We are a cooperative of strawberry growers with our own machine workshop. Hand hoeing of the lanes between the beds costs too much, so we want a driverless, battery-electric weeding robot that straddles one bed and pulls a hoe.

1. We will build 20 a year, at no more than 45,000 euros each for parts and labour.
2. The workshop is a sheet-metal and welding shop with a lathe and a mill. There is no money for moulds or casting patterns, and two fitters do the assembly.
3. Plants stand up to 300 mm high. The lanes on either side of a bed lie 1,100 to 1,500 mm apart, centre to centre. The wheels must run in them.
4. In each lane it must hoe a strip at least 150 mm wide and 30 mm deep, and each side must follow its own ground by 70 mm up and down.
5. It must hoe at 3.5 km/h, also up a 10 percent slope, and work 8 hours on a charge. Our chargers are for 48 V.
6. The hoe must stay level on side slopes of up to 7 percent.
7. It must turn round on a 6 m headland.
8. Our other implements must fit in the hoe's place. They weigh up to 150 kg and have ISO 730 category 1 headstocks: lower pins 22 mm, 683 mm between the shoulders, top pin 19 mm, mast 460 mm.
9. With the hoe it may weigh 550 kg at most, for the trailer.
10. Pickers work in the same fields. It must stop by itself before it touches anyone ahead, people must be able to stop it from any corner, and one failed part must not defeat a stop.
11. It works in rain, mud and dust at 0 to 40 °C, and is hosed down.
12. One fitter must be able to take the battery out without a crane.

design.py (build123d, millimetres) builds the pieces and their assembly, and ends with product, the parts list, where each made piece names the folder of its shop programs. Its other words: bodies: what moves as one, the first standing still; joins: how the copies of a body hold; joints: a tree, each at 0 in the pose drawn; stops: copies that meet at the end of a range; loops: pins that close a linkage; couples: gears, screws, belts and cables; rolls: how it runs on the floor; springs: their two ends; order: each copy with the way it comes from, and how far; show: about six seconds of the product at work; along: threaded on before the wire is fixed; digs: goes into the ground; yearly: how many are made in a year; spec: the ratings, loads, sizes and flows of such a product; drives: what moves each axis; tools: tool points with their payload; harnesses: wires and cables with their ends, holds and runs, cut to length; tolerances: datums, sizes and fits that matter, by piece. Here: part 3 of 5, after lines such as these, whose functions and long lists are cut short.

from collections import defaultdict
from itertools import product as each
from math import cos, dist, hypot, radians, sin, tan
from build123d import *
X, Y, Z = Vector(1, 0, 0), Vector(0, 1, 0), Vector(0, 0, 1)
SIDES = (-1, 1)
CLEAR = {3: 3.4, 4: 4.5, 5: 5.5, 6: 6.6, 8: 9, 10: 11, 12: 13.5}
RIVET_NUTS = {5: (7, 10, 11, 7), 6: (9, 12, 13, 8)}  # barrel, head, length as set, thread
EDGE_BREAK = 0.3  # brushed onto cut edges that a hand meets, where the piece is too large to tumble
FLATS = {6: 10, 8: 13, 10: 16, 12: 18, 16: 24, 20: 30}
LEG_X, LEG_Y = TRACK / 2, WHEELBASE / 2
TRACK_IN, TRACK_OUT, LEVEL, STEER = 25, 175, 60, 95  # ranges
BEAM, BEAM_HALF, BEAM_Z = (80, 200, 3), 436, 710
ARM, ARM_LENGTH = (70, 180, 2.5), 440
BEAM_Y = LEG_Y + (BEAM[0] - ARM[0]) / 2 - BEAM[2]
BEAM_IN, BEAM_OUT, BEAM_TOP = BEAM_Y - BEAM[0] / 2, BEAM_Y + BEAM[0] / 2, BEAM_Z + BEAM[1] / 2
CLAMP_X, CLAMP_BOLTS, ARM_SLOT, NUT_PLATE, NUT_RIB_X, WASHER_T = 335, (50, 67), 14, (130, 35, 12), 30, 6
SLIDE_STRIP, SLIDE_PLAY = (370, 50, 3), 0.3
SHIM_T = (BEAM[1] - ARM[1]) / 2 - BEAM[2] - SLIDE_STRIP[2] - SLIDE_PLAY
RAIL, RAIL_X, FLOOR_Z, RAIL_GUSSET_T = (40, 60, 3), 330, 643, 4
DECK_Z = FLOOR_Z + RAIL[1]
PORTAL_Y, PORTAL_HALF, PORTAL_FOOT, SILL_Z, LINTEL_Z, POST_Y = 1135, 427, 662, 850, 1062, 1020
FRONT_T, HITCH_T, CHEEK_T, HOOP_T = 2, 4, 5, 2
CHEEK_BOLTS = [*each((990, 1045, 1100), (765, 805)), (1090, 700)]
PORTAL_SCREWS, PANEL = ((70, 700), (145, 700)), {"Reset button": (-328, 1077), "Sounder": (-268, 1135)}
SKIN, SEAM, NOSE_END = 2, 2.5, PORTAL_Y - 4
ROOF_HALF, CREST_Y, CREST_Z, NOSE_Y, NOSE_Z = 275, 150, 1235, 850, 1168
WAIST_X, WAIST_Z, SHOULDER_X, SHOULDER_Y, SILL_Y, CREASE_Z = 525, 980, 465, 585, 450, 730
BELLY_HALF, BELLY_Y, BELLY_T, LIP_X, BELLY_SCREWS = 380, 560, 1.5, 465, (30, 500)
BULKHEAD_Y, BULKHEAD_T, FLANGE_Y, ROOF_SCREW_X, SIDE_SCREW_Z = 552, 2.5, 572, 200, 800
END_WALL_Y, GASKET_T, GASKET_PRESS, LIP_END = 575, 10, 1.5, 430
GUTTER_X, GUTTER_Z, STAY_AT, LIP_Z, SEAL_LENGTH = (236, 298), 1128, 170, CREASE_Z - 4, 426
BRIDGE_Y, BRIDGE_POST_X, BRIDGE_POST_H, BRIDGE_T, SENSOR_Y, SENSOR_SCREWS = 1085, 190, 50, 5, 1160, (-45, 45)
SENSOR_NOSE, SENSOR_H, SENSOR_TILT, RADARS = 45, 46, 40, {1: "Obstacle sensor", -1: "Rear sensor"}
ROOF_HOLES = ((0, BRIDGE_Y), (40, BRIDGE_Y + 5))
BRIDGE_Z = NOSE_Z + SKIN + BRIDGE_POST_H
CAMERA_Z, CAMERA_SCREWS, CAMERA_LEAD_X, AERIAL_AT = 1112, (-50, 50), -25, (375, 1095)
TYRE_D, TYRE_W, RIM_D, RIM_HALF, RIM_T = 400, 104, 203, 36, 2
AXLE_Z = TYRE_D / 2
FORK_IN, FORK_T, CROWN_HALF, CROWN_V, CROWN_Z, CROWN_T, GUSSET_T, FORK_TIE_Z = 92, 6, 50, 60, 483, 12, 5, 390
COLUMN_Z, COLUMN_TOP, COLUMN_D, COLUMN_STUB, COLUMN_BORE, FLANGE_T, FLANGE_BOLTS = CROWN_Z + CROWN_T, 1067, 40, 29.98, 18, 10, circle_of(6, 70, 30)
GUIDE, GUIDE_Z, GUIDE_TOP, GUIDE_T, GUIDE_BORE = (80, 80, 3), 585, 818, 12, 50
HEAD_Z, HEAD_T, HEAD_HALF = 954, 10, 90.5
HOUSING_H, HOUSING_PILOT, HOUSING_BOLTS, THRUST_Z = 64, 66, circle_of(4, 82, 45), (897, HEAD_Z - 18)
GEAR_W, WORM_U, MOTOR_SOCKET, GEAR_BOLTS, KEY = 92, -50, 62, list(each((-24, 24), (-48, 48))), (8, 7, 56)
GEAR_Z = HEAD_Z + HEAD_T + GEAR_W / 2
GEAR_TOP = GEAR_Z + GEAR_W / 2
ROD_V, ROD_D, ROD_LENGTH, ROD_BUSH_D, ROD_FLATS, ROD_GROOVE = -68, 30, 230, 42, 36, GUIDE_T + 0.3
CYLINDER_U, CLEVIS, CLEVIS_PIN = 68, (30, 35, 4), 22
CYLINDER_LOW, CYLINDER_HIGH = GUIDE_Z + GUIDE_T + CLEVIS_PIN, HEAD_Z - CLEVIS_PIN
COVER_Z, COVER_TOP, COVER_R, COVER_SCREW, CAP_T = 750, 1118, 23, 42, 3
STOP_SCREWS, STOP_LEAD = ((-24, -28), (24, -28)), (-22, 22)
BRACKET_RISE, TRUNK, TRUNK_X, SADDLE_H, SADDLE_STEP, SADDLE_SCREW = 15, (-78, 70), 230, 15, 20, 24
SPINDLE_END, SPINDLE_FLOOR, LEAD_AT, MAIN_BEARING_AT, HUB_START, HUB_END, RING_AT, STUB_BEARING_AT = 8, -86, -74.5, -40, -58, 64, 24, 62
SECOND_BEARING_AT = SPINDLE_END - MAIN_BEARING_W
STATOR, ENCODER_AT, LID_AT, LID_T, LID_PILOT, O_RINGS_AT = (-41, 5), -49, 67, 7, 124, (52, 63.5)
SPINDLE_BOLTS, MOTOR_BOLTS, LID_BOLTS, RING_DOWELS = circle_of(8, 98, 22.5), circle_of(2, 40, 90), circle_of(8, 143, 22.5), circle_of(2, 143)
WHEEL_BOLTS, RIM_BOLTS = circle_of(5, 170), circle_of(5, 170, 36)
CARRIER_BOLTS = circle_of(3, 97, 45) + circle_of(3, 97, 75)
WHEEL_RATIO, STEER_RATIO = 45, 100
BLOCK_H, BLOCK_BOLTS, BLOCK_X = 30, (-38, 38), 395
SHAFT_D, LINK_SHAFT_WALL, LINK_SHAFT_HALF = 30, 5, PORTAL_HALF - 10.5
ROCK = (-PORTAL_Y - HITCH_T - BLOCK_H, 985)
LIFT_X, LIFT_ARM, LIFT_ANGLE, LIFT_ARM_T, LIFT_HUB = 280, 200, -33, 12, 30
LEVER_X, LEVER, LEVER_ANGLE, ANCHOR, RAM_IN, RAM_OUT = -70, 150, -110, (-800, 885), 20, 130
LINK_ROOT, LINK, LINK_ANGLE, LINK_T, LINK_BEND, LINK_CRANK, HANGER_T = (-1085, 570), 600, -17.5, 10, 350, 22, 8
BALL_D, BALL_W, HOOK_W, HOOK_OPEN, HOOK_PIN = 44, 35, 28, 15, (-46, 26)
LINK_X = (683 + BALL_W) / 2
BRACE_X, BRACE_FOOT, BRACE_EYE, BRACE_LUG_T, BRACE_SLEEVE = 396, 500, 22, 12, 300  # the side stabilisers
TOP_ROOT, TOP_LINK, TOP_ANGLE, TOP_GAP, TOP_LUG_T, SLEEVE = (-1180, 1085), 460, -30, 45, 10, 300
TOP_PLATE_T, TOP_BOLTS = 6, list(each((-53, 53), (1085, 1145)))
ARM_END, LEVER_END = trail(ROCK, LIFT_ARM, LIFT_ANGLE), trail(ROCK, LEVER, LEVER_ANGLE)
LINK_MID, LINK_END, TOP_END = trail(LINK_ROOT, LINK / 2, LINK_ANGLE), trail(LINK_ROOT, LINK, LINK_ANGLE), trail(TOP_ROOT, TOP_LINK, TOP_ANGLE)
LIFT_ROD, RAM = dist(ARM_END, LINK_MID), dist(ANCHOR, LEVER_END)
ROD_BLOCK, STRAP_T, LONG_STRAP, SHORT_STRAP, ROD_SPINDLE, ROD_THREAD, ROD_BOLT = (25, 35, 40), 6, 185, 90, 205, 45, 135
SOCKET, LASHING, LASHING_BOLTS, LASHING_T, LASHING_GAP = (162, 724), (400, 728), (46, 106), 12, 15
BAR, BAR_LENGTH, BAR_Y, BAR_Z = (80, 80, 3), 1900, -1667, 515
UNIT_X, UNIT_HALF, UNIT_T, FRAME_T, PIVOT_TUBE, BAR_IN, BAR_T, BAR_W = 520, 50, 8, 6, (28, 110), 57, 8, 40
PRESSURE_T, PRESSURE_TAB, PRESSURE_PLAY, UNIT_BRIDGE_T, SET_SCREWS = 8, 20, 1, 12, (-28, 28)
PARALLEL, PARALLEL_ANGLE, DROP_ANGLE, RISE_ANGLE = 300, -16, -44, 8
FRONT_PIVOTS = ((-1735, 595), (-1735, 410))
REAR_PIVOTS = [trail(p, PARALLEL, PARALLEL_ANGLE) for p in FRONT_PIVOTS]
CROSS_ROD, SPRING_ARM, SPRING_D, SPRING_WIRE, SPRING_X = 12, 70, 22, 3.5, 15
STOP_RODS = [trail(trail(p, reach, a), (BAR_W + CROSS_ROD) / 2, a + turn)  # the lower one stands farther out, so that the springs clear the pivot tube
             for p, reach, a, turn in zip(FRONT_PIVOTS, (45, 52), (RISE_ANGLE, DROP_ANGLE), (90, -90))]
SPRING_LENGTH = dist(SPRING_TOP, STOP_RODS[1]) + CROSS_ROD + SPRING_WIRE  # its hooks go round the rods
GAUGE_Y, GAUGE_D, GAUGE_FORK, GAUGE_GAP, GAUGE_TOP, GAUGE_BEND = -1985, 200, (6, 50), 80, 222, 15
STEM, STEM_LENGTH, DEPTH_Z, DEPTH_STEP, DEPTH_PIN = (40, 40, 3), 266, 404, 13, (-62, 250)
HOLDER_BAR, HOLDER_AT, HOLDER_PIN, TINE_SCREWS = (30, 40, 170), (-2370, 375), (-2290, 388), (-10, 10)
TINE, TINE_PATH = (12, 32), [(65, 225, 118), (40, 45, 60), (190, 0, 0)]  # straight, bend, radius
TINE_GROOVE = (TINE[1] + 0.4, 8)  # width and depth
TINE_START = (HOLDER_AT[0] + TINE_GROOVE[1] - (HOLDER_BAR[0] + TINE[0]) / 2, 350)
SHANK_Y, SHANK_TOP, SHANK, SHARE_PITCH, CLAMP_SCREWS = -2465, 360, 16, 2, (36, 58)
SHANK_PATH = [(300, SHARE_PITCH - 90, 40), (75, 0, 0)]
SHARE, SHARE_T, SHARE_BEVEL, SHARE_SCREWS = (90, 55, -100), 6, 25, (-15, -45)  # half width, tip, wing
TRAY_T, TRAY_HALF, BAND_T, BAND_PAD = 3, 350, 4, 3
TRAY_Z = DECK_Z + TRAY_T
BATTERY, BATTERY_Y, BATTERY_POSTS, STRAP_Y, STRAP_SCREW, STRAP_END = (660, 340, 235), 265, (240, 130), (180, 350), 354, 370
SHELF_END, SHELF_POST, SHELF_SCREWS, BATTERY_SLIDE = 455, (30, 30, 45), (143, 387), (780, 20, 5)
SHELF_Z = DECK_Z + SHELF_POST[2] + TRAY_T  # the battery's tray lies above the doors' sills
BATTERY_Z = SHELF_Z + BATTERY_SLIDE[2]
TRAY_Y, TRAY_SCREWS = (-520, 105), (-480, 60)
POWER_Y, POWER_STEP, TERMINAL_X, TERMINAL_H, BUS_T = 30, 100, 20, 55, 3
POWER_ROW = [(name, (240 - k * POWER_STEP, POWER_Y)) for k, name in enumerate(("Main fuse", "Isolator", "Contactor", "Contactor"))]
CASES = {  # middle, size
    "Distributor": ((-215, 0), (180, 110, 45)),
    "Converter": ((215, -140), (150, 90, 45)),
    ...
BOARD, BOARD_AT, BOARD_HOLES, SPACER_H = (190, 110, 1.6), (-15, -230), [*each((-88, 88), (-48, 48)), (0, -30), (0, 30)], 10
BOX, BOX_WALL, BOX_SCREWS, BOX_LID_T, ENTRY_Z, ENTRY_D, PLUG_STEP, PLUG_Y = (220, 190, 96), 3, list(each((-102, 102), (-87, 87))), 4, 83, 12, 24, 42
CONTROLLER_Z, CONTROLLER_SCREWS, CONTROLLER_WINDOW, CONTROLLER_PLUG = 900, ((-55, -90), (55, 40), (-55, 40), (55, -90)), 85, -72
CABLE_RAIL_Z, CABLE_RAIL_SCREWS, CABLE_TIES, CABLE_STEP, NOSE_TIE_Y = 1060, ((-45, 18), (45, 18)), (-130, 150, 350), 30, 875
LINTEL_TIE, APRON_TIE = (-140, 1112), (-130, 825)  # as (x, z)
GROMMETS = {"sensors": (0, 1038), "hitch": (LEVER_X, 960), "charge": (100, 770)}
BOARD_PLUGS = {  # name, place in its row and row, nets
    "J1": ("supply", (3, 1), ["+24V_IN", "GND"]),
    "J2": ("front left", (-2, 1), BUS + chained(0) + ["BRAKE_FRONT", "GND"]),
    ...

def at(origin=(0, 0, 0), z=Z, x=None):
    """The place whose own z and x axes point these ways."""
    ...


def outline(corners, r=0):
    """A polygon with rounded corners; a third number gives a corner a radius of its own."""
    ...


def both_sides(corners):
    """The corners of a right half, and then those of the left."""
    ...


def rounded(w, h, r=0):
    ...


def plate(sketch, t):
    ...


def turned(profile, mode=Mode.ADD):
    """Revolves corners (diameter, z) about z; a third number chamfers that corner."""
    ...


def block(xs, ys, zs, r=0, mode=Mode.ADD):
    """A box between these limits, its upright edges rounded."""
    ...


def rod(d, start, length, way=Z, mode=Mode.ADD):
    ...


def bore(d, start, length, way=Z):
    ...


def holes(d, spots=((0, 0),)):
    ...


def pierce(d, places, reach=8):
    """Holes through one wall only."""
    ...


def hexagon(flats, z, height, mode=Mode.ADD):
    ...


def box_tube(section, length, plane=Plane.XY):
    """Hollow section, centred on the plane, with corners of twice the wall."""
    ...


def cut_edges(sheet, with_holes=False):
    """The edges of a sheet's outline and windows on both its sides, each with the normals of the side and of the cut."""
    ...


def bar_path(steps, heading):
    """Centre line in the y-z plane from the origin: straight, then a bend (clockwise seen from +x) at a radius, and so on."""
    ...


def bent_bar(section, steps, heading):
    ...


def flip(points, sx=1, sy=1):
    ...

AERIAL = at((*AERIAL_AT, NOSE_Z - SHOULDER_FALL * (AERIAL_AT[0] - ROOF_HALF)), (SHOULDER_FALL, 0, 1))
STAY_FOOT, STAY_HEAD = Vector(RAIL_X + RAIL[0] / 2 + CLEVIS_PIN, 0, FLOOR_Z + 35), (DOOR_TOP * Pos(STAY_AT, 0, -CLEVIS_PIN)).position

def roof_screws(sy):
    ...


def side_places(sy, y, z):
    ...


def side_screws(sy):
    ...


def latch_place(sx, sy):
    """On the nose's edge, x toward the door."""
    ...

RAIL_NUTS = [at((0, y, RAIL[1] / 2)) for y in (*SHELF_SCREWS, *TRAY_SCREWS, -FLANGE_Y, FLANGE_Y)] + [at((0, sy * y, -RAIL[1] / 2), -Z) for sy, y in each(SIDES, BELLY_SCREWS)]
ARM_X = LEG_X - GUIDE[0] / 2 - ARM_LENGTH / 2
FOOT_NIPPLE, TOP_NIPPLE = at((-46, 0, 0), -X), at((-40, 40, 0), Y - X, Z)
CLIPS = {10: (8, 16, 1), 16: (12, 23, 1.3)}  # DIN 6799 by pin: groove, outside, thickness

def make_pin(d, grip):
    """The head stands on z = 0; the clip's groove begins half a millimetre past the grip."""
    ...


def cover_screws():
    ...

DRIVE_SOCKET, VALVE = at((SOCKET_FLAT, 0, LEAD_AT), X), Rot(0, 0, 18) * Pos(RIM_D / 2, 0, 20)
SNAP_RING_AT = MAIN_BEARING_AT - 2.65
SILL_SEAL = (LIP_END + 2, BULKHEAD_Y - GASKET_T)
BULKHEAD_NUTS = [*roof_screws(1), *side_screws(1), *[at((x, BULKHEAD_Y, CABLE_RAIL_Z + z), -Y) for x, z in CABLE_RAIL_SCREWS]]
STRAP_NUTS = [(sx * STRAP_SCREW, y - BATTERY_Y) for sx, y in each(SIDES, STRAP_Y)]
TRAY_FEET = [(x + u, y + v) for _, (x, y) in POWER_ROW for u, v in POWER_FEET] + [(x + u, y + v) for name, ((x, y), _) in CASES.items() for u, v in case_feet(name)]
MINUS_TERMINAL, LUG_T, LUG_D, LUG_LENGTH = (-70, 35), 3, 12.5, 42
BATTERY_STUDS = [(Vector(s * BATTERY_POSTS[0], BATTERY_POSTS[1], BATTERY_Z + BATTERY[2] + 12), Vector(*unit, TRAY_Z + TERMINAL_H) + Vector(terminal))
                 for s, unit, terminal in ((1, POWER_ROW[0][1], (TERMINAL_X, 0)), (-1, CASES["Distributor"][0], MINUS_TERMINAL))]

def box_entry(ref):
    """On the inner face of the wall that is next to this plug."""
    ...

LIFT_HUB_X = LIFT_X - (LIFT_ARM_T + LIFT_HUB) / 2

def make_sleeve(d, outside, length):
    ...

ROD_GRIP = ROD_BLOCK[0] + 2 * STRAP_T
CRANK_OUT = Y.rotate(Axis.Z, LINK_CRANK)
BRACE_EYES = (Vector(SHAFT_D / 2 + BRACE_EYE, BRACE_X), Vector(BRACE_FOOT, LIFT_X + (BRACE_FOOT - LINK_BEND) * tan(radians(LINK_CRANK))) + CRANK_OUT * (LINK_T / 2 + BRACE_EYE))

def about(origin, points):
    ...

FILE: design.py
def make_unit_plate():
    with BuildPart() as p:
        plate(outline([(66, -60), (66, 62), (-25, 66), (-55, 108), (-122, 130), (-128, 100), (-94, 58), (-94, -100), (-110, -170), (-80, -172), (-42, -125), (-34, -62)], 10), UNIT_T)
        block((-BAR[0] / 2, BAR[0] / 2 + 1.2), (-BAR[1] / 2 - 0.6, BAR[1] / 2 + 0.6), (-UNIT_T, UNIT_T), 5, Mode.SUBTRACT)
        block((0, BAR[0] / 2 + PRESSURE_T + PRESSURE_PLAY + 1), (-PRESSURE_TAB / 2, PRESSURE_TAB / 2), (-UNIT_T, UNIT_T), 1, Mode.SUBTRACT)
        holes(PIVOT_TUBE[0] + 0.2, about((BAR_Y, BAR_Z), FRONT_PIVOTS))
        holes(CROSS_ROD + 0.2, about((BAR_Y, BAR_Z), STOP_RODS))
    return p.part


def make_pressure_plate():  # spreads the bolts' push to the toolbar's corners; its tabs keep it in the unit's windows
    x, tab = UNIT_HALF - UNIT_T - 0.5, PRESSURE_TAB / 2 - 0.2
    half = [(x, 1 - BAR[1] / 2, 3), (x, -tab), (UNIT_HALF, -tab, 1)]
    with BuildPart() as p:
        plate(outline(both_sides([*half, *[(c[0], -c[1], *c[2:]) for c in reversed(half)]])), PRESSURE_T)
    return p.part


def make_unit_bridge():
    with BuildPart() as p:
        plate(rounded(2 * (UNIT_HALF - UNIT_T), 90), UNIT_BRIDGE_T)
        holes(12, [(0, z) for z in SET_SCREWS])
    return p.part


def make_pivot_tube():
    return make_sleeve(20, *PIVOT_TUBE)


def make_cross_rod():
    with BuildPart() as p:
        Cylinder(CROSS_ROD / 2, 2 * (BAR_IN + BAR_T))
    return p.part


def make_pivot_pin():
    return make_pin(16, 2 * (BAR_IN + BAR_T))


def make_link_bar(brushed=True):
    with BuildPart() as p:
        with BuildSketch(), Locations((PARALLEL / 2, 0)):
            SlotCenterToCenter(PARALLEL, BAR_W)
        extrude(amount=BAR_T / 2, both=True)
        holes(16, [(0, 0), (PARALLEL, 0)])
        holes(CROSS_ROD + 0.2, [(SPRING_ARM, 0)])
        if brushed:
            chamfer(list(cut_edges(p.part)), EDGE_BREAK)
    return p.part


def make_link_web():
    with BuildPart() as p:
        plate(rounded(100, 2 * BAR_IN), 3)
        block((-37, 7), (-8, 8), (-5, 5), 7, Mode.SUBTRACT)
    return p.part


def make_frame_plate(brushed=True):
    """About the lower rear pivot."""
    (end, z), (_, top) = about(REAR_PIVOTS[1], [(HOLDER_AT[0] + HOLDER_BAR[0] / 2, HOLDER_AT[1]), REAR_PIVOTS[0]])
    with BuildPart() as p:
        plate(outline([(72, 12), (72, 128), (25, 142), (25, top + 25, 22), (-25, top + 25, 22), (-25, 95), (-60, 70), (end, z + 26, 2), (end, z - 26, 2), (-60, 12), (-22, -25, 18), (22, -25, 18)], 10), FRAME_T)
        holes(PIVOT_TUBE[0] + 0.2, [(0, 0), (0, top)])
        holes(8.5, about(REAR_PIVOTS[1], [(GAUGE_Y, DEPTH_Z), HOLDER_PIN]))
        if brushed:
            chamfer(list(cut_edges(p.part)), EDGE_BREAK)
    return p.part


def make_stem_guide():
    with BuildPart() as p:
        plate(rounded(2 * (UNIT_HALF - FRAME_T), 58), 8)
        extrude(rounded(STEM[0] + 1, STEM[1] + 1, 4), 8, both=True, mode=Mode.SUBTRACT)
    return p.part


def make_gauge_stem():
    with BuildPart() as p:
        box_tube(STEM, STEM_LENGTH)
        pierce(8.5, [at((0, 0, DEPTH_Z - GAUGE_TOP - STEM_LENGTH / 2 + k * DEPTH_STEP), X) for k in range(-3, 4)], STEM[0])
    return p.part


COTTERS = [at((0, 0, s * (UNIT_HALF + 2)), X) for s in SIDES]


def make_depth_pin():
    with BuildPart() as p:
        rod(8, (0, 0, DEPTH_PIN[0]), DEPTH_PIN[1] - DEPTH_PIN[0])
        pierce(2.5, COTTERS)
    return p.part


def make_pin_grip():
    with BuildPart() as p:
        turned([(8, -75), (20, -75, 2), (22, 5, 3), (0, 5), (0, 0), (8, 0)])
    return p.part


def make_spring_cotter():
    """Its straight leg lies along z, through a pin along x; the waved leg springs over the pin."""
    with BuildPart() as p:
        with BuildSketch(Plane.XY.offset(-12)):
            Circle(1)
        sweep(path=bar_path([(34, 210, 6), (14.7, -65, 3), (0.5, 70, 5), (0.5, -65, 3), (4, 0, 0)], Z).moved(Pos(0, 0, -12)))
    return p.part


BOW_WIRE = 3.5
BOW_LEGS = (-UNIT_HALF - 4, UNIT_HALF + BOW_WIRE / 2)


def make_holder_pin():
    with BuildPart() as p:
        rod(8, (0, -UNIT_HALF, 0), 2 * UNIT_HALF + 10, Y)
        rod(14, (0, -UNIT_HALF, 0), 8, -Y)
        holes(BOW_WIRE + 0.1, [(0, y) for y in BOW_LEGS])
    return p.part

def make_pin_bow():  # its far leg springs against the frame, and draws the pin's head onto it
    near, far = BOW_LEGS
    with BuildPart() as p:
        with BuildSketch(Plane.XY.offset(-8)), Locations((0, near)):
            Circle(BOW_WIRE / 2)
        sweep(path=bar_path([(40, 90, 10), (far - near - 20, 90, 10), (40, 0, 0)], Z).moved(Pos(0, near, -8)))
    return p.part


GAUGE_SPAN, GAUGE_TOE = GAUGE_GAP + GAUGE_FORK[0], 22
GAUGE_LEG = GAUGE_TOP - GAUGE_FORK[0] / 2 - GAUGE_BEND - GAUGE_D / 2 + GAUGE_TOE
GAUGE_PATH = [(GAUGE_LEG, 90, GAUGE_BEND), (GAUGE_SPAN - 2 * GAUGE_BEND, 90, GAUGE_BEND), (GAUGE_LEG, 0, 0)]


def make_gauge_fork():
    with BuildPart() as p:
        bent_bar(GAUGE_FORK, GAUGE_PATH, Z)
        pierce(12.5, [at((0, y, GAUGE_TOE), Y) for y in (0, GAUGE_SPAN)])
    return p.part


def make_gauge_wheel():
    half = [(10, 34), (22, 34), (24, 8), (62, 8), (66, 33), (GAUGE_D / 2, 35, 24)]
    with BuildPart() as p:
        revolve(Plane.XZ * outline([*half, *[(c[0], -c[1], *c[2:]) for c in reversed(half)]]), Axis.Z)
    return p.part


def make_gauge_sleeve():
    half = [(12.2, GAUGE_GAP / 2), (26, GAUGE_GAP / 2), (26, 34.2), (19.9, 34.2)]
    with BuildPart() as p:
        turned([*half, *[(d, -z) for d, z in reversed(half)]])
    return p.part


def make_tine_bar():  # the groove's flanks take the tine's side load
    width, depth = TINE_GROOVE
    with BuildPart() as p:
        Box(HOLDER_BAR[2], *HOLDER_BAR[:2])
        with Locations((0, -HOLDER_BAR[0] / 2)):
            Box(width, 2 * depth, HOLDER_BAR[1], mode=Mode.SUBTRACT)
        pierce(8, [at((0, 0, z), Y) for z in TINE_SCREWS], 20)
    return p.part


TINE_END = Vector(0, *TINE_START) + bar_path(TINE_PATH, Z) @ 1
CLAMP_Z = TINE_END.Z - TINE[0] / 2 - 15


def make_tine():
    with BuildPart() as p:
        bent_bar(TINE, TINE_PATH, Z)
        pierce(CLEAR[8], [at((0, 0, HOLDER_AT[1] - TINE_START[1] + z), Y) for z in TINE_SCREWS])
        pierce(CLEAR[8], [(0, SHANK_Y + y - TINE_START[0], TINE_END.Z - TINE_START[1]) for y in CLAMP_SCREWS])
    return p.part


def make_shank_clamp():
    with BuildPart() as p:
        block((-16, 16), (-22, 72), (-15, 15))
        Box(SHANK + 0.3, SHANK + 0.3, 30, mode=Mode.SUBTRACT)
        holes(8, [(0, y) for y in CLAMP_SCREWS])
        bore(10, (0, 0, 0), 22, -Y)
    return p.part


SHANK_FOOT = at(bar_path(SHANK_PATH, -Z) @ 1, (0, sin(radians(SHARE_PITCH)), cos(radians(SHARE_PITCH))))


def make_shank():
    with BuildPart() as p:
        bent_bar((SHANK, SHANK), SHANK_PATH, -Z)
        pierce(6, [SHANK_FOOT * Pos(0, y) for y in SHARE_SCREWS], SHANK)
    return p.part


def make_share():
    half, tip, wing = SHARE
    with BuildPart() as p:
        extrude(outline(both_sides([(0, tip), (half, wing), (half - 25, wing), (18, -62, 10)])), SHARE_T)
        for s in SIDES:
            out = Vector(s * (tip - wing), half).normalized()
            split(bisect_by=Plane((0, tip, 0), z_dir=-out * sin(radians(SHARE_BEVEL)) - Z * cos(radians(SHARE_BEVEL))))
        with Locations(*[at((0, y, 0), -Z) for y in SHARE_SCREWS]):
            CounterSinkHole(CLEAR[6] / 2, 13.44 / 2, counter_sink_angle=90)
    return p.part


def make_hoe_spring():
    with BuildPart() as p:
        rod(SPRING_D, (0, 0, 0), SPRING_LENGTH)
        holes(SPRING_D - 2 * SPRING_WIRE)
    return p.part



def make_cap_screw(d, length):
    head = {3: 5.5, 4: 7, 5: 8.5, 6: 10, 8: 13, 10: 16}[d]
    with BuildPart() as p:
        turned([(0, d), (head, d, 0.1 * d), (head, 0), (d, 0), (d, -length, 0.5), (0, -length)])
        hexagon(0.8 * d, d / 2, d, Mode.SUBTRACT)
    return p.part


def make_button_screw(d, length):
    head = {4: 7.6, 5: 9.5, 6: 10.5, 8: 14}[d]
    with BuildPart() as p:
        turned([(0, 0.55 * d), (0.8 * d, 0.55 * d), (0.9 * head, 0.22 * d), (head, 0.08 * d), (head, 0), (d, 0), (d, -length, 0.5), (0, -length)])
        hexagon(0.6 * d, 0.2 * d, d, Mode.SUBTRACT)
    return p.part


def make_countersunk_screw(d, length):
    with BuildPart() as p:
        turned([(0, 0), (2.24 * d, 0), (d, -0.62 * d), (d, -length, 0.5), (0, -length)])
        hexagon(0.6 * d, -0.4 * d, d, Mode.SUBTRACT)
    return p.part


def make_bolt(d, length):
    with BuildPart() as p:
        hexagon(FLATS[d], 0, {8: 5.3, 10: 6.4, 12: 7.5}[d])
        turned([(0, 0), (d, 0), (d, -length, 0.6), (0, -length)])
    return p.part


def make_lock_nut(d):
    body, height = {6: (5.2, 7), 8: (6.8, 9.2), 10: (8.4, 11.4), 12: (10.8, 14.4)}[d]
    with BuildPart() as p:
        hexagon(FLATS[d], 0, body)
        rod(FLATS[d] - 1, (0, 0, 0), height)
        holes(d)
    return p.part


def make_thin_nut(d):
    with BuildPart() as p:
        hexagon(FLATS[d], 0, d / 2)
        holes(d)
    return p.part


def make_rivet_nut(d):  # without the bulge that setting raises behind the wall
    barrel, head, length, _ = RIVET_NUTS[d]
    with BuildPart() as p:
        turned([(d, 0), (head, 0), (barrel, (barrel - head) / 2), (barrel, -length), (d, -length)])
    return p.part


def make_clip(pin):
    groove, outside, t = CLIPS[pin]
    with BuildPart() as p:
        rod(outside, (0, 0, 0), t)
        holes(groove)
        block((0, outside), (-0.42 * groove, 0.42 * groove), (0, t), mode=Mode.SUBTRACT)
    return p.part


# Where each copy sits, what it moves with, how it is joined, and the order of assembly.

PLACES, BODIES, JOINS, GROUPS = defaultdict(list), defaultdict(list, frame=[]), [], []
JOINTS, STOPS, LOOPS, COUPLES, DRIVES, SPRINGS, WHEELS = [], [], [], [], [], [], []
ENTRIES = {}  # the board box's grommets, by plug


class Bench:
    """A sub-assembly. Its pieces move with its body unless they name another."""

    def __init__(self, name, body="frame"):
        self.name, self.body, self.steps = name, body, []

    def copy(self, piece, place, body=None):
        PLACES[piece].append(place)
        BODIES[body or self.body].append(name := f"{piece}-{len(PLACES[piece])}")
        return name

    def step(self, names, way, travel):
        """way: where it comes from, or a list of moves from its place outward."""
        self.steps.append({"put": names} | ({} if way is None else {"path": way} if isinstance(way, list) else {"from": way.normalized(), "travel": travel}))
        return names

    def put(self, piece, place, way=None, travel=60, body=None, **joins):
        name, = self.step([self.copy(piece, place, body)], way, travel)
        JOINS.extend([name, other, how] for how, others in joins.items() for other in ([others] if isinstance(others, str) else others))
        return name

    def unit(self, parts, way=None, travel=60):
        """The parts of one bought unit, each (piece, place, body)."""
        return self.step([self.copy(*part) for part in parts], way, travel)

    def fix(self, piece, places, travel=25, body=None, **joins):
        """Screws, nuts, pins and bushes come along their own axis."""
        return [self.put(piece, place, place.z_axis.direction, travel, body, **joins) for place in places]

    def pin(self, piece, d, grip, middle, way, body=None, clip=None):
        """way and clip: where the pin and its clip come from."""
        self.fix(piece, [at(Vector(middle) + way * grip / 2, way)], grip + 8, body)
        place = at(Vector(middle) - way * (grip / 2 + 0.52), -way, None if clip is None else -clip)
        self.put(f"Clip {CLIPS[d][0]}", place, -place.x_axis.direction, 20, body)

    def pinch(self, d, length, head, seat, body=None):
        """A bolt whose tip clamps, and its lock nut, which seats this far under the head."""
        b = Bench(f"{self.name} pinch bolt {len(self.steps)}", body or self.body)
        bolt = b.put(f"Bolt M{d}x{length}", head)
        b.put(f"Thin nut M{d}", head * Pos(0, 0, -seat), -head.z_axis.direction)
        self.mount(b, head.z_axis.direction, length + 5)
        return bolt

    def mount(self, other, way=None, travel=60):
        GROUPS.append({"group": other.name, "steps": other.steps})
        self.step(["@" + other.name], way, travel)

    def aside(self, moves):
        """What is pushed out of the way during the last step."""
        self.steps[-1]["aside"] = moves


def joint(name, kind, on, moves, point, axis, limits=None, **more):
    JOINTS.append({"name": name, "type": kind, "on": on, "moves": moves, "at": point, "axis": axis} | ({"range": limits} if limits else {}) | more)


def upright(x, point=(0, 0), sy=1):
    """A plate drawn in (y, z), standing at x; sy = -1 turns it to the rear."""
    return at((x, *point), X * sy, Y * sy)


def across(point, sy=1):
    """A plate drawn in (x, z), facing forward or back."""
    return at(point, Y * sy, -X * sy)


def link_place(x, start, end, side=1):
    """A link drawn along x, from start toward end in (y, z)."""
    return at((x, *start), X * side, heading(start, end))


def heading(start, end):
    return (Vector(0, *end) - Vector(0, *start)).normalized()


def leg_point(sx, sy):
    return lambda u, v, z: Vector(sx * (LEG_X + u), sy * (LEG_Y + v), z)


def weld_frame():
    b = Bench("frame weldment")
    beams = [b.put("Cross beam", at((0, BEAM_Y, BEAM_Z)))]
    rails = [b.put("Rail", at((sx * RAIL_X, 0, FLOOR_Z + RAIL[1] / 2)), -Y, weld=beams) for sx in SIDES]
    beams.append(b.put("Cross beam", at((0, -BEAM_Y, BEAM_Z), Z, -X), -Y, weld=rails))
    b.put("Ram lug", upright(LEVER_X, ANCHOR), Z, 150, weld=beams[1])
    ribs = [b.put("Mullion rib", upright(sx * 25, (-PORTAL_Y, 0)), Z, weld=beams[1]) for sx in SIDES]
    for sy, beam, piece, t, backing in ((1, beams[0], "Front portal", FRONT_T, []), (-1, beams[1], "Hitch plate", HITCH_T, ribs)):
        for sx, rail in zip(SIDES, rails):
            b.put("Rail gusset", upright(sx * (RAIL_X - (RAIL[0] + RAIL_GUSSET_T) / 2), sy=sy), -X * sx, weld=[beam, rail])
        cheeks = [b.put("Cheek", upright(sx * (PORTAL_HALF - CHEEK_T / 2), sy=sy), Y * sy, weld=beam) for sx in SIDES]
        end = b.put(piece, across((0, sy * (PORTAL_Y + t / 2), 0), -1), Y * sy, weld=cheeks + backing)
        b.put("Hoop", at((0, sy * BRIDGE_Y, NOSE_Z), Z, X * sy), Z, 160, weld=[*cheeks, end])
    for sx, rail in zip(SIDES, rails):
        b.fix("Clevis", [at(*flip([STAY_FOOT - X * CLEVIS_PIN, X], sx))], weld=rail)
    for sx, rail in zip(SIDES, rails):
        b.fix("Rivet nut M6", [Pos(sx * RAIL_X, 0, FLOOR_Z + RAIL[1] / 2) * place for place in RAIL_NUTS], crimp=rail)
    return b


def build_tyre(leg, axle):
    b, out = Bench(f"{leg} tyre and rim", f"{leg} wheel"), axle.z_axis.direction
    tyre, valve = b.unit([("Tyre", at(axle.position, X, Z)), ("Tyre valve", axle * VALVE)])
    b.put("Rim", axle, out, press=valve)  # the valve's rubber foot is pulled into its hole
    b.aside({valve: (axle * VALVE).x_axis.direction * 18 - out * 20})
    b.put("Rim", axle * Rot(180, 0, 0), -out)
    b.fix("Button screw M6x12", [axle * at((*spot, -RIM_T), -Z) for spot in RIM_BOLTS])
    b.fix("Lock nut M6", [axle * Pos(*spot, RIM_T) for spot in RIM_BOLTS])
    WHEELS.append([b.body, tyre])
    return b


def build_wheel(leg, sx, sy):
    fork, wheel, rotor = (f"{leg} {word}" for word in ("fork", "wheel", "drive rotor"))
    out, axle = X * sx, at(leg_point(sx, sy)(0, 0, AXLE_Z), X * sx, Z)
    b = Bench(f"{leg} hub drive", fork)
    b.put("Spindle", axle)
    stator, _, _, motor = b.unit([("Drive stator", axle), ("Drive encoder", axle), ("Drive brake", axle), ("Drive rotor", axle, rotor)], out, 100)
    b.fix("Countersunk screw M5x16", [axle * at((*spot, -FORK_IN), -Z) for spot in MOTOR_BOLTS], 30)
    b.unit([("Drive socket", axle * DRIVE_SOCKET), ("Socket O-ring", axle * DRIVE_SOCKET)], Z, 25)
    shell = Bench(f"{leg} hub", wheel)
    hub = shell.put("Hub", axle)
    for z in (SECOND_BEARING_AT, MAIN_BEARING_AT):
        _, outer = shell.unit([("Main bearing inner", axle * Pos(0, 0, z), fork), ("Main bearing outer", axle * Pos(0, 0, z))], -out, 75)
        JOINS.append([outer, hub, "press"])
        if z == SECOND_BEARING_AT:
            shell.put("Bearing sleeve", axle * Pos(0, 0, (MAIN_BEARING_AT + SPINDLE_END) / 2), -out, 60, fork)
    shell.put("Hub snap ring", axle * Pos(0, 0, SNAP_RING_AT + 0.1), -out, 20, snap=hub)
    shell.put("Hub seal", axle * Pos(0, 0, HUB_START), -out, 20, press=hub)
    shell.fix("Dowel 4x10", [axle * Pos(*spot, LID_AT - 10.2) for spot in RING_DOWELS], press=hub)
    b.mount(shell, out, 100)
    _, sun = b.unit([("Hub carrier", axle), ("Hub sun", axle, rotor)], out, 70)
    JOINS.append([sun, motor, "glue"])  # retaining compound; the flat carries the torque
    b.fix("Cap screw M6x20", [axle * Pos(*spot, 16) for spot in CARRIER_BOLTS], 75)
    gear = Bench(f"{leg} ring gear", wheel)
    ring = gear.put("Hub ring", axle)
    gear.put("Hub O-ring", axle * Pos(0, 0, O_RINGS_AT[0]), -out, 35)
    b.mount(gear, out)
    lid = Bench(f"{leg} hub cover", wheel)
    cover = lid.put("Hub cover", axle)
    seat = axle * Pos(0, 0, STUB_BEARING_AT)
    _, outer = lid.unit([("Stub bearing inner", seat, fork), ("Stub bearing outer", seat)], out, 30)
    JOINS.append([outer, cover, "press"])
    lid.put("Stub seal", seat * Pos(0, 0, 15), out, 20, press=cover)
    lid.put("Stub axle", axle, out, 30, fork)
    lid.put("Cover O-ring", axle * Pos(0, 0, O_RINGS_AT[1]), -out, 10)
    b.mount(lid, out, 20)
    b.fix("Cap screw M5x20", [axle * Pos(*spot, LID_AT + LID_T) for spot in LID_BOLTS], body=wheel)
    b.mount(build_tyre(leg, axle), out, 150)
    b.fix("Cap screw M8x16", [axle * Pos(*spot, RIM_T) for spot in WHEEL_BOLTS], 90, wheel)
    joint(wheel, "hinge", fork, wheel, axle.position, -X)
    joint(rotor, "hinge", fork, rotor, axle.position, -X)
    COUPLES.append({"follows": rotor, "drive": wheel, "ratio": -WHEEL_RATIO, "between": [sun, ring], "unit": True})
    DRIVES.append({"joint": wheel, "by": [stator, motor], "rated": 90, "peak": 180, "speed": 320, "brake": True})
    return b


def build_fork(leg, sx, sy):
    point, body = leg_point(sx, sy), f"{leg} fork"
    fork = Bench(f"{leg} fork weldment", body)
    crown = fork.put("Fork crown", at(point(0, 0, CROWN_Z + CROWN_T / 2)))
    legs = [fork.put("Fork leg", at(point(0, 0, AXLE_Z) + X * s * FORK_IN, X * s, Y * s), X * s, weld=crown) for s in SIDES]
    for s in SIDES:
        fork.put("Fork gusset", across(point(0, s * (CROWN_V - GUSSET_T / 2), CROWN_Z)), Y * sy * s, 40, weld=[crown, *legs])
    column = Bench(f"{leg} column weldment", body)
    tube = column.put("Column", at(point(0, 0, COLUMN_Z), Z, X * sx))
    column.put("Column flange", at(point(0, 0, COLUMN_Z + FLANGE_T / 2)), -Z, 20, weld=tube)
    b = Bench(f"{leg} column and fork", body)
    b.mount(fork)
    b.put("Crown grip", at(point(0, 0, CROWN_Z)), Z, 20, press=crown)
    b.mount(column, Z)
    b.fix("Cap screw M8x20", [at(point(*spot, COLUMN_Z + FLANGE_T)) for spot in FLANGE_BOLTS])
    return b


def build_guide(leg, sx, sy):  # its plates are welded on a mandrel and their bores then reamed in line, which the single pieces' programs leave out
    point = leg_point(sx, sy)
    b = Bench(f"{leg} guide", f"{leg} arm")
    tube = b.put("Guide tube", at(point(0, 0, (GUIDE_Z + GUIDE_TOP) / 2)))
    arm = b.put("Arm", at((sx * ARM_X, sy * LEG_Y, BEAM_Z), Z * sx * sy, X * sx), -X * sx, weld=tube)
    low, high = at(point(0, 0, GUIDE_Z + GUIDE_T / 2), Z, X * sx), at(point(0, 0, GUIDE_TOP - GUIDE_T / 2), Z * sx * sy, X * sx)
    foot = b.put("Guide foot", low, -Z, weld=tube)
    top = b.put("Guide top", high, Z, weld=tube)
    b.put("Clevis", at(point(CYLINDER_U, 0, GUIDE_Z + GUIDE_T)), X * sx, weld=foot)
    for seat, face, nipple in ((top, at(point(0, 0, GUIDE_TOP)), high * TOP_NIPPLE), (foot, at(point(0, 0, GUIDE_Z), -Z), low * FOOT_NIPPLE)):
        bush = b.fix("Column bush", [face], 30, press=seat)
        b.fix("Column wiper", [face * Pos(0, 0, 1)], press=bush)
        b.fix("Grease nipple", [nipple])
    b.put("Rod bush", high * Pos(0, ROD_V), -Y * sy)
    for s in SIDES:
        face = at((sx * (ARM_X - (ARM_LENGTH - SLIDE_STRIP[0]) / 2), sy * LEG_Y, BEAM_Z + s * ARM[1] / 2), Z * s)
        shim = b.fix("Slide shim", [face], glue=arm)
        b.fix("Slide strip", [face * Pos(0, 0, SHIM_T)], glue=shim)
    return b


def build_nut_plates(leg, sx, sy):
    b, wall = Bench(f"{leg} nut plates"), sy * (BEAM_IN + BEAM[2] + ARM[2])
    lower, upper = (across((sx * CLAMP_X, wall + sy * NUT_PLATE[2] / 2, BEAM_Z + s * CLAMP_BOLTS[1])) for s in SIDES)
    first = b.put("Nut plate", lower)
    ribs = [b.put("Nut rib", upright(sx * CLAMP_X + s * NUT_RIB_X, (wall, BEAM_Z), sy), Z, weld=first) for s in SIDES]
    b.put("Nut plate", upper, Z, weld=ribs)
    return b


def fit_head(main, leg, sx, sy, hand):
    """The locknut stands clear above the housing, and is set before the head plate goes on."""
    point = leg_point(sx, sy)
    b = Bench(f"{leg} steering bearings", main.body)
    housing = b.put("Bearing housing", at(point(0, 0, HEAD_Z)))
    for z, way in zip(THRUST_Z, (-Z, Z)):
        cone, cup = b.unit([("Taper bearing cone", at(point(0, 0, z)), f"{leg} fork"), ("Taper bearing cup", at(point(0, 0, z)))], way, 40)
        JOINS.extend([[cup, housing, "press"], [cone, f"Column-{len(PLACES['Column'])}", "press"]])
    b.put("Column seal", at(point(0, 0, HEAD_Z - HOUSING_H)), -Z, 20, press=housing)
    main.mount(b, Z, 190)
    main.fix("Locknut", [at(point(0, 0, THRUST_Z[1] + 18))], 135, f"{leg} fork")
    b = Bench(f"{leg} head weldment", main.body)
    head = b.put(f"Head plate {hand}", at(point(0, 0, HEAD_Z + HEAD_T / 2), Z, X * sx))
    b.put("Clevis", at(point(CYLINDER_U, 0, HEAD_Z), -Z), -Z, weld=head)
    b.put("Torque rod", at(point(0, ROD_V, HEAD_Z + HEAD_T)), -Z, weld=head)
    b.put("Saddle clamp", at(point(*TRUNK, HEAD_Z), -Z, -X * sy), -Z)
    b.fix("Cap screw M6x20", [at(point(TRUNK[0], TRUNK[1] - SADDLE_SCREW, HEAD_Z - 8), -Z)])
    main.mount(b, Z, 340)
    main.fix("Countersunk screw M6x20", [at(point(*spot, HEAD_Z + HEAD_T)) for spot in HOUSING_BOLTS])


def fit_cover(main, leg, sx, sy):
    point, hand = leg_point(sx, sy), "right" if sx == sy else "left"
    b = Bench(f"{leg} cover", f"{leg} head")
    head = at(point(0, 0, HEAD_Z + HEAD_T / 2), Z, X * sx)
    cover = b.put(f"Leg cover {hand}", head)
    b.put("Leg cap", at(point(0, 0, COVER_TOP + CAP_T / 2), Z * sx * sy, X * sx), Z, weld=cover)
    place = at(point(0, 0, COVER_TOP + CAP_T), Z, X * sy)
    b.unit([("Stop box", place), ("Stop lid", place), ("Stop button", place)], Z)
    b.fix("Cap screw M4x12", [at(point(*spot, COVER_TOP), -Z) for spot in STOP_SCREWS])
    main.mount(b, X * sx, 200)
    main.fix("Button screw M5x12", [head * place * Pos(0, 0, SKIN) for place in cover_screws()], body=b.body)


def fit_leg(main, leg, sx, sy):
    point, out, hand = leg_point(sx, sy), X * sx, "right" if sx == sy else "left"
    arm, head, fork, rotor = (f"{leg} {word}" for word in ("arm", "head", "fork", "steering rotor"))
    b = Bench(f"{leg} leg", head)
    b.mount(build_guide(leg, sx, sy))
    b.mount(build_fork(leg, sx, sy), -Z, 500)
    fit_head(b, leg, sx, sy, hand)
    b.put("Key", at(point(11, 0, GEAR_Z), Z, out), out, 90, fork)
    gear, worm = at(point(0, 0, GEAR_Z), Z * sx * sy, out), at(point(WORM_U, 0, GEAR_Z), -Y * sy, X * sy)
    _, wheel, stator, _, motor = b.unit([("Worm case", gear), ("Worm wheel", gear, fork), ("Steering motor", worm), ("Steering brake", worm), ("Steering rotor", worm, rotor)], Z, 110)
    top = at(point(0, 0, GEAR_TOP), Z, X * sy)
    _, ring = b.unit([("Column encoder", top), ("Encoder ring", top, fork)], Z, 20)
    JOINS.append([ring, f"Column-{len(PLACES['Column'])}", "clamp"])
    bracket = Bench(f"{leg} cable bracket", head)
    bracket.put("Cable bracket", top)
    bracket.put("Column grommet", top * Pos(0, 0, BRACKET_RISE), Z, 20)
    b.mount(bracket, Z, 30)
    b.fix("Cap screw M8x110", [top * Pos(*spot, SKIN) for spot in GEAR_BOLTS], 130)
    hook = at(point(CYLINDER_U, 0, CYLINDER_HIGH), Z, X * sy)
    cylinder = b.unit([("Level cylinder", hook), ("Level rod", hook, arm)], out)
    b.pin("Clevis pin", 10, CLEVIS[0], hook.position, Y * sy)
    b.pin("Clevis pin", 10, CLEVIS[0], point(CYLINDER_U, 0, CYLINDER_LOW), Y * sy, arm)
    b.mount(build_wheel(leg, sx, sy), -Z, 280)
    axle = at(point(0, 0, AXLE_Z), out, Z)
    b.fix("Button screw M8x20", [axle * at((*spot, -FORK_IN - FORK_T), -Z) for spot in SPINDLE_BOLTS], body=fork)
    b.fix("Clamp washer", [axle * Pos(0, 0, FORK_IN + FORK_T)], body=fork)
    b.fix("Bolt M12x30", [axle * Pos(0, 0, FORK_IN + FORK_T + WASHER_T)], 35, fork)
    b.fix("Button screw M8x10", [axle * at((0, 0, -FORK_IN), -Z)], body=fork)
    b.mount(build_nut_plates(leg, sx, sy), -out, 310)
    main.mount(b, out, 330)
    seats = [at((sx * (CLAMP_X + i * CLAMP_BOLTS[0]), sy * BEAM_IN, BEAM_Z + j * CLAMP_BOLTS[1]), -Y * sy) for i, j in each(SIDES, SIDES)]
    main.fix("Clamp washer", seats)
    bolts = main.fix("Bolt M12x25", [seat * Pos(0, 0, WASHER_T) for seat in seats])
    slider, nuts = (f"{piece}-{len(PLACES[piece])}" for piece in ("Arm", "Nut plate"))
    joint(f"{leg} track", "slide", "frame", arm, (sx * CLAMP_X, sy * LEG_Y, BEAM_Z), out, [-TRACK_IN, TRACK_OUT], holds_by=[nuts, slider])
    joint(f"{leg} level", "slide", arm, head, point(0, 0, GUIDE_TOP), Z, [-LEVEL, LEVEL])
    joint(f"{leg} steering", "hinge", head, fork, point(0, 0, THRUST_Z[1]), Z, [-STEER, STEER])
    joint(rotor, "hinge", head, rotor, worm.position, Y)
    STOPS.extend({"joint": f"{leg} track", "at": end, "between": [slider, bolt]} for end, bolt in ((TRACK_OUT, bolts[0]), (-TRACK_IN, bolts[-1])))
    STOPS.extend({"joint": f"{leg} level", "at": s * LEVEL, "between": cylinder} for s in SIDES)
    COUPLES.append({"follows": rotor, "drive": f"{leg} steering", "ratio": STEER_RATIO, "between": [motor, wheel], "unit": True})
    DRIVES.append({"joint": f"{leg} steering", "by": [stator, motor], "rated": 50, "peak": 120, "speed": 60, "brake": True})
    DRIVES.append({"joint": f"{leg} level", "by": cylinder, "rated": 6000, "peak": 6000, "speed": 7, "brake": True})


def build_lift_rod(side, x):  # its length is set on the spindle, 4 mm a turn and up to 42 longer than drawn, and locked, which is no joint here
    b, down = Bench(f"{side} lift rod assembly", f"{side} lift rod"), heading(ARM_END, LINK_MID)
    b.put("Rod spindle", at(Vector(x, *ARM_END) + down * (LONG_STRAP + LIFT_ROD - SHORT_STRAP) / 2, down))
    for name, strap, tapped_block, nut, length, start, end in (("upper", "Long strap", "Rod block", "Thin nut M16", LONG_STRAP, ARM_END, LINK_MID),
                                                               ("lower", "Short strap", "Left-hand block", "Left-hand nut M16", SHORT_STRAP, LINK_MID, ARM_END)):
        fork, way = Bench(f"{side} {name} rod fork", b.body), heading(start, end)
        middle = fork.put(tapped_block, at(Vector(x, *start) + way * (length - ROD_BLOCK[2] / 2), way, X))
        for s in SIDES:
            fork.put(strap, link_place(x + s * (ROD_BLOCK[0] + STRAP_T) / 2, start, end), X * s, weld=middle)
        b.put(nut, at(Vector(x, *start) + way * length, way), -way)
        b.mount(fork, -way)
    head, seat = (at(Vector(x + s * ROD_GRIP / 2, *ARM_END) + down * ROD_BOLT, X * s) for s in SIDES)
    b.fix("Bolt M8x50", [head], 55)
    b.fix("Lock nut M8", [seat])
    return b


def stabiliser_lugs(sx):
    back = heading(LINK_ROOT, LINK_END)
    up = back.cross(X)
    return [at(Vector(sx * eye.Y, *LINK_ROOT) + back * eye.X, up, (back * out.X + X * sx * out.Y).cross(up)) for eye, out in zip(BRACE_EYES, (X, CRANK_OUT))]


def fit_stabiliser(b, sx):
    front, rear = stabiliser_lugs(sx)
    middle, way, up, body = (front.position + rear.position) / 2, (rear.position - front.position).normalized(), front.z_axis.direction, "lower links"
    parts = [("Stabiliser sleeve", at(middle, way, up), body)]
    for lug, s in zip((front, rear), SIDES):
        parts += [("Stabiliser fork", at(lug.position, way * -s, up), body), ("Stabiliser nut", at(middle + way * s * BRACE_SLEEVE / 2, way * s, up), body)]
    b.unit(parts, [X * sx * 40, up * 100])
    for lug in (front, rear):
        b.pin("Clevis pin", 10, CLEVIS[0], lug.position, up, body, clip=lug.y_axis.direction)


def bolt_to_cheeks(main, sy, t):
    for sx, (y, z) in each(SIDES, CHEEK_BOLTS):
        main.fix("Bolt M10x25", [at((sx * (PORTAL_HALF + t), sy * y, z), X * sx)], 30)
        main.put("Lock nut M10", at((sx * (PORTAL_HALF - CHEEK_T), sy * y, z), -X * sx), [X * sx * -25, Y * sy * (POST_Y - y), Z * -300])


def fit_hitch(main):
    wall = -PORTAL_Y - HITCH_T
    main.fix("Charge socket", [at((SOCKET[0], wall, SOCKET[1]), -Y)], 40)
    main.fix("Socket nut", [at((SOCKET[0], -PORTAL_Y, SOCKET[1]), Y)], 30)
    for piece, (x, z) in PANEL.items():
        main.fix(piece, [at((x, wall, z), -Y)], 40)
        main.fix("Panel nut", [at((x, -PORTAL_Y, z), Y)], 35)
    b, seat = Bench("top link bracket"), across((0, wall, 0), -1)
    back = b.put("Top plate", seat * Pos(0, 0, TOP_PLATE_T / 2))
    for sx in SIDES:
        b.put("Top lug", upright(sx * (TOP_GAP + TOP_LUG_T) / 2, TOP_ROOT), -Y, weld=back)
    main.mount(b, -Y)
    main.fix("Bolt M10x25", [seat * Pos(*spot, TOP_PLATE_T) for spot in TOP_BOLTS], 30)
    main.fix("Lock nut M10", [seat * at((*spot, -HITCH_T), -Z) for spot in TOP_BOLTS])

    ram = at((LEVER_X, *ANCHOR), heading(ANCHOR, LEVER_END), X)
    cylinder = main.unit([("Hitch cylinder", ram, "hitch cylinder"), ("Hitch ram", ram, "hitch ram")], [Z * 100, Y * 200, Z * 300])
    main.pin("Rod pin", 16, ROD_GRIP, (LEVER_X, *ANCHOR), -X, "hitch cylinder")
    b = Bench("rockshaft assembly", "rockshaft")
    shaft = b.put("Rockshaft", link_place(0, ROCK, ARM_END))
    b.put("Ram lever", link_place(LEVER_X, ROCK, LEVER_END), -X, 380, weld=shaft)
    seats = {x: at((x, ROCK[0] + BLOCK_H, ROCK[1]), -Y, Z) for x in (-BLOCK_X, 0, BLOCK_X)}
    for sx in SIDES:
        hub = b.put("Lift hub", link_place(sx * LIFT_HUB_X, ROCK, ARM_END), X * sx, 180, weld=shaft)
        lever = b.put("Lift arm", link_place(sx * LIFT_X, ROCK, ARM_END, -1), X * sx, 180, weld=[shaft, hub])
        b.put("Eye boss", upright(sx * LIFT_X, ARM_END), X, weld=lever)
    for sx in SIDES:
        b.put("Shaft collar", at((sx * (BLOCK_X - 15.3), *ROCK), -X * sx), X * sx, clamp=shaft)  # drawn without slit and screw
        b.put("Pillow block", seats[sx * BLOCK_X], X * sx, 45, "frame")
    main.put("Split block", seats[0], -Y)
    main.mount(b, -Y, 100)
    main.put("Split cap", seats[0], -Y)
    for (x, seat), z in each(seats.items(), BLOCK_BOLTS):
        rise = 0 if x else BLOCK_H
        main.fix(f"Bolt M10x{30 + rise}", [seat * Pos(z, 0, 12 + rise)], 40 + rise)
        main.fix("Lock nut M10", [seat * at((z, 0, -HITCH_T), -Z)])
    main.pin("Rod pin", 16, ROD_GRIP, (LEVER_X, *LEVER_END), -X, "hitch ram")

    b = Bench("lower link weldment", "lower links")
    shaft = b.put("Link shaft", upright(0, LINK_ROOT))
    for side, sx in zip(("left", "right"), SIDES):
        b.fix("Link journal", [at((sx * LINK_SHAFT_HALF, *LINK_ROOT), X * sx)], 40, weld=shaft)
        link = b.put("Lower link", link_place(sx * LIFT_X, LINK_ROOT, LINK_END, sx), X * sx, 180, weld=shaft)
        b.put("Eye boss", upright(sx * LIFT_X, LINK_MID), X * sx, weld=link)
        for lug, base in zip(stabiliser_lugs(sx), (shaft, link)):
            b.put("Stabiliser lug", lug, lug.y_axis.direction, weld=base)
        place, name = at((sx * LINK_X, *LINK_END), -X, heading(LINK_ROOT, LINK_END)), f"{side} hook latch"
        hook = b.unit([("Link hook", place), ("Hook latch", place, name)], place.x_axis.direction)
        JOINS.append([hook[0], link, "weld"])
        joint(name, "slide", b.body, name, (place * Pos(HOOK_PIN)).position, -place.x_axis.direction, [0, HOOK_OPEN], holds_by=hook)
        STOPS.extend({"joint": name, "at": end, "between": hook} for end in (0, HOOK_OPEN))
    hung = Bench("lower links and hangers")
    hung.mount(b)
    for side, sx in zip(("left", "right"), SIDES):
        b = Bench(f"{side} hanger")
        hanger = b.put("Hanger", upright(sx * (PORTAL_HALF + HANGER_T / 2), sy=-1))
        b.fix("Hanger bush", [at((sx * PORTAL_HALF, *LINK_ROOT), -X * sx)], press=hanger)
        fit_stabiliser(hung, sx)
        hung.mount(b, X * sx, 30)
    main.mount(hung, -Y, 260)
    bolt_to_cheeks(main, -1, HANGER_T)
    for side, sx in zip(("left", "right"), SIDES):
        b, seat = Bench(f"{side} lashing point"), across((sx * LASHING[0], wall, LASHING[1]), -1)
        b.put("Lashing eye", seat * Pos(0, 0, LASHING_GAP + LASHING_T / 2))
        b.fix("Bolt M10x45", [seat * Pos(0, z, LASHING_GAP + LASHING_T) for z in LASHING_BOLTS], 50)
        b.fix("Lashing spacer", [seat * at((0, z, LASHING_GAP), -Z) for z in LASHING_BOLTS], 40)
        main.mount(b, -Y, 30)
        for z in LASHING_BOLTS:
            main.put("Lock nut M10", seat * at((0, z, -HITCH_T), -Z), [Y * 15, X * sx * -60])

    joint("hitch cylinder", "hinge", "frame", "hitch cylinder", ram.position, -X)
    joint("hitch", "slide", "hitch cylinder", "hitch ram", ram.position, ram.z_axis.direction, [-RAM_IN, RAM_OUT])
    joint("rockshaft", "hinge", "frame", "rockshaft", (0, *ROCK), -X)
    joint("lower links", "hinge", "frame", "lower links", (0, *LINK_ROOT), -X)
    LOOPS.append({"between": ["hitch ram", "rockshaft"], "at": (LEVER_X, *LEVER_END), "axis": X})
    STOPS.extend({"joint": "hitch", "at": end, "between": cylinder} for end in (-RAM_IN, RAM_OUT))
    DRIVES.append({"joint": "hitch", "by": cylinder, "rated": 10000, "peak": 10000, "speed": 16, "brake": True})
    for side, sx in zip(("left", "right"), SIDES):
        x, body = sx * LIFT_X, f"{side} lift rod"
        main.mount(build_lift_rod(side, x), [heading(LINK_MID, ARM_END) * 70, -Y * 120])
        for end in (ARM_END, LINK_MID):
            main.pin("Rod pin", 16, ROD_GRIP, (x, *end), X * sx, body)
        joint(body, "hinge", "rockshaft", body, (x, *ARM_END), -X)
        LOOPS.append({"between": [body, "lower links"], "at": (x, *LINK_MID), "axis": X})

def gasket_place(sx, sy):
    return across((0, sy * (BULKHEAD_Y - GASKET_T / 2), 0), -sx)


def fit_battery_tray(main):
    b, shelf, feet = Bench("battery slideway"), at((0, BATTERY_Y, SHELF_Z)), [(sx * RAIL_X, y) for sx, y in each(SIDES, SHELF_SCREWS)]
    deck = b.put("Battery tray", shelf)
    b.fix("Rivet nut M6", [shelf * Pos(spot) for spot in STRAP_NUTS], crimp=deck)
    b.fix("Battery slide", [shelf * Pos(SHELF_END - BATTERY_SLIDE[0] / 2, s * (BATTERY[1] / 2 - BATTERY_SLIDE[1])) for s in SIDES], glue=deck)
    main.fix("Tray post", [at((*spot, DECK_Z + SHELF_POST[2] / 2)) for spot in feet], 60)
    main.mount(b, Z, 480)
    main.fix("Button screw M6x60", [at((*spot, SHELF_Z)) for spot in feet], 65)


def fit_electrics(main):
    b = Bench("electrics")
    deck = b.put("Electrics tray", at((0, 0, TRAY_Z)))
    b.fix("Rivet nut M5", [at((*spot, TRAY_Z)) for spot in TRAY_FEET], crimp=deck)
    for name, spot in POWER_ROW + [(name, spot) for name, (spot, _) in CASES.items()]:
        b.unit([(piece, at((*spot, TRAY_Z))) for piece in [name] + ["Branch fuse"] * (name == "Isolator")], Z, 110)
    b.fix("Cap screw M5x16", [at((*spot, TRAY_Z + 5)) for spot in TRAY_FEET])
    for _, (x, y) in POWER_ROW:
        place = at((x - POWER_STEP / 2, y, TRAY_Z + TERMINAL_H + BUS_T / 2))
        link = b.fix("Bus link", [place], 50)
        b.fix("Button screw M8x12", [at((x - u, y, TRAY_Z + TERMINAL_H + BUS_T)) for u in (TERMINAL_X, POWER_STEP - TERMINAL_X)])
        b.fix("Link cover", [place], 50, snap=link)
    box, board = Pos(*BOARD_AT, TRAY_Z), Pos(*BOARD_AT, TRAY_Z + BOX_WALL + SPACER_H)
    b.fix("Board box", [box], 100)
    for ref, (_, _, pins) in BOARD_PLUGS.items():
        ENTRIES[ref], = b.fix("Entry grommet" if len(pins) in (4, 8) else "Wide grommet", [box * box_entry(ref)], 10)
    b.fix("Board spacer", [board * Pos(*spot, -SPACER_H) for spot in BOARD_HOLES])
    b.fix("Safety board", [board], 90)
    b.fix("Cap screw M3x6", [board * Pos(*spot, BOARD[2]) for spot in BOARD_HOLES])
    main.mount(b, Z, 500)
    main.fix("Cap screw M6x16", [at((sx * RAIL_X, y, TRAY_Z)) for sx, y in each(SIDES, TRAY_SCREWS)])
    for end, sy in (("front", 1), ("rear", -1)):
        b = Bench(f"{end} bulkhead")
        wall = b.put("Bulkhead", at(x=X * sy))
        b.fix("Rivet nut M5", [at(x=X * sy) * place for place in BULKHEAD_NUTS], crimp=wall)
        for sx in SIDES:
            place = across((sx * TRUNK_X, sy * (BULKHEAD_Y + BULKHEAD_T), CONTROLLER_Z), sy)
            b.fix("Controller", [place])
            b.fix("Button screw M5x12", [place * at((*spot, -BULKHEAD_T), -Z) for spot in CONTROLLER_SCREWS])
        for name, (x, z) in GROMMETS.items():
            piece = {"hitch": "Edge grommet", "charge": "Blind grommet"}.get(name) if end == "front" else None
            b.fix(piece or "Bulkhead grommet", [at((-sy * x, sy * BULKHEAD_Y, z), Y * sy)])
        for sx in SIDES:
            b.put("Bulkhead seal", gasket_place(sx, sy), -Y * sy, glue=wall)
        main.mount(b, Z, 500)
        main.fix("Cap screw M6x16", [at((sx * RAIL_X, sy * FLANGE_Y, DECK_Z + BULKHEAD_T)) for sx in SIDES])
    fit_battery_tray(main)
    main.put("Cable rail", at((0, 0, CABLE_RAIL_Z)), Z, 200)
    main.fix("Button screw M5x12", [at((x, sy * (BULKHEAD_Y - SKIN), CABLE_RAIL_Z + z), -Y * sy) for sy, (x, z) in each(SIDES, CABLE_RAIL_SCREWS)])
    main.fix("Tie mount", [at((GROMMETS["charge"][0], -BEAM_Y, BEAM_TOP))], glue="Cross beam-2")
    main.fix("Tie mount", [at((0, BEAM_Y, BEAM_TOP))], glue="Cross beam-1")


def fit_battery(main):
    """It slides straight in from a lift trolley at the right door, with its straps on it, and is drawn out again by its near grip."""
    b = Bench("battery and straps")
    b.unit([("Battery", at((0, BATTERY_Y, BATTERY_Z))), *[("Battery terminal", at(post)) for post, _ in BATTERY_STUDS]])
    for y in STRAP_Y:
        band = Bench(f"battery strap at {y}")
        strap = band.put("Battery strap", at((0, y, SHELF_Z)))
        band.put("Strap pad", at((0, y, BATTERY_Z + BATTERY[2])), -Z, glue=strap)
        b.mount(band, Z, 260)
    main.mount(b, X, 900)
    main.fix("Cap screw M6x20", [at((sx * STRAP_SCREW, y, SHELF_Z + BAND_T)) for sx, y in each(SIDES, STRAP_Y)])
    for place in [place for s, (post, stud) in zip((1, -1), BATTERY_STUDS) for place in (at(post, Z, -Y), at(stud, Z, X * s))]:
        lug = main.fix("Cable lug", [place])
        main.fix("Lock nut M8", [place * Pos(0, 0, LUG_T)])
        main.fix("Lug boot", [place], snap=lug)


def fit_hood(main):
    b = Bench("hood weldment")
    roof = b.put("Roof", at())
    gutters = [b.put("Stringer", at(x=X * sx), -Z, weld=roof) for sx in SIDES]
    noses = [b.put(piece, at(x=X * sy), Y * sy, 420, weld=roof) for piece, sy in (("Nose", 1), ("Rear nose", -1))]
    for nose, sy in zip(noses, (1, -1)):
        b.fix("Tie mount", [at((0, sy * NOSE_TIE_Y, NOSE_Z), -Z)], glue=nose)
        for sx, gutter, sill in zip(SIDES, gutters, side_places(sy, sum(SILL_SEAL) / 2, CREASE_Z + 2)):
            b.put("Gutter plug", gasket_place(sx, sy), -Y * sy, 200, glue=gutter)
            b.put("Seam seal", latch_place(sx, sy) * Pos(0, 0, -SKIN), -X * sx, glue=nose)
            b.put("Sill seal", sill, -X * sx, glue=nose)
    b.fix("Radio aerial", [at(x=-X) * AERIAL * Pos(0, 0, SKIN)])
    b.fix("Thin nut M10", [at(x=-X) * AERIAL * at(z=-Z)])
    main.mount(b, Z, 520)
    for (x, z), sy, portal_plate in ((LINTEL_TIE, -1, "Hitch plate-1"), (APRON_TIE, 1, "Front portal-1")):
        main.fix("Tie mount", [at((x, sy * PORTAL_Y, z), -Y * sy, Z)], glue=portal_plate)
    for end, sy in (("front", 1), ("rear", -1)):
        turn = at(x=X * sy)
        main.fix("Button screw M5x12", [place * Pos(0, 0, SKIN) for place in roof_screws(sy) + side_screws(sy)])
        main.fix("Roof grommet", [turn * Pos(*spot, NOSE_Z) for spot in ROOF_HOLES])
        main.fix("Bridge post", [turn * Pos(sx * BRIDGE_POST_X, BRIDGE_Y, BRIDGE_Z - BRIDGE_POST_H / 2) for sx in SIDES], 70)
        b = Bench(f"{end} bridge")
        b.put("Bridge", turn * Pos(0, BRIDGE_Y, BRIDGE_Z + BRIDGE_T / 2))
        b.fix("Antenna", [turn * Pos(0, BRIDGE_Y, BRIDGE_Z + BRIDGE_T)])
        b.fix("Thin nut M16", [turn * at((0, BRIDGE_Y, BRIDGE_Z), -Z)])
        b.put(RADARS[sy], turn * Pos(0, SENSOR_Y, BRIDGE_Z), -Z)
        b.fix("Button screw M5x16", [turn * Pos(x, SENSOR_Y, BRIDGE_Z + BRIDGE_T) for x in SENSOR_SCREWS])
        main.mount(b, Z, 70)
        main.fix("Cap screw M8x70", [turn * Pos(sx * BRIDGE_POST_X, BRIDGE_Y, BRIDGE_Z + BRIDGE_T) for sx in SIDES], 75)
        main.fix("Lock nut M8", [turn * at((sx * BRIDGE_POST_X, BRIDGE_Y, NOSE_Z - HOOP_T), -Z) for sx in SIDES], 130)
    camera = across((0, PORTAL_Y + FRONT_T, CAMERA_Z))
    main.unit([("Row camera", camera), ("Camera window", camera)], Y)
    main.fix("Button screw M5x12", [camera * at((x, 0, -FRONT_T), -Z) for x in CAMERA_SCREWS])


def close_bay(main):
    lid = at((*BOARD_AT, TRAY_Z + BOX[2]))
    main.put("Box lid", lid, [Z * 15, X * 700])
    main.fix("Cap screw M4x12", [lid * Pos(*spot, BOX_LID_T) for spot in BOX_SCREWS])
    for side, sx in zip(("left", "right"), SIDES):
        fit_door(main, side, sx)
    for end, sy in (("front", 1), ("rear", -1)):
        b = Bench(f"{end} belly")
        pan = b.put("Belly", at(x=X * sy))
        for sx in SIDES:
            b.put("Door seal", at((0, sy * (SEAL_LENGTH / 2 + 1), 0), Z, X * sx), X * sx, glue=pan)
        b.fix("End seal", [across((0, sy * END_WALL_Y, 0), -sy)], glue=pan)
        main.mount(b, -Z, 200)
        main.fix("Button screw M6x16", [at((sx * RAIL_X, sy * y, FLOOR_Z - BELLY_T), -Z) for sx, y in each(SIDES, BELLY_SCREWS)])
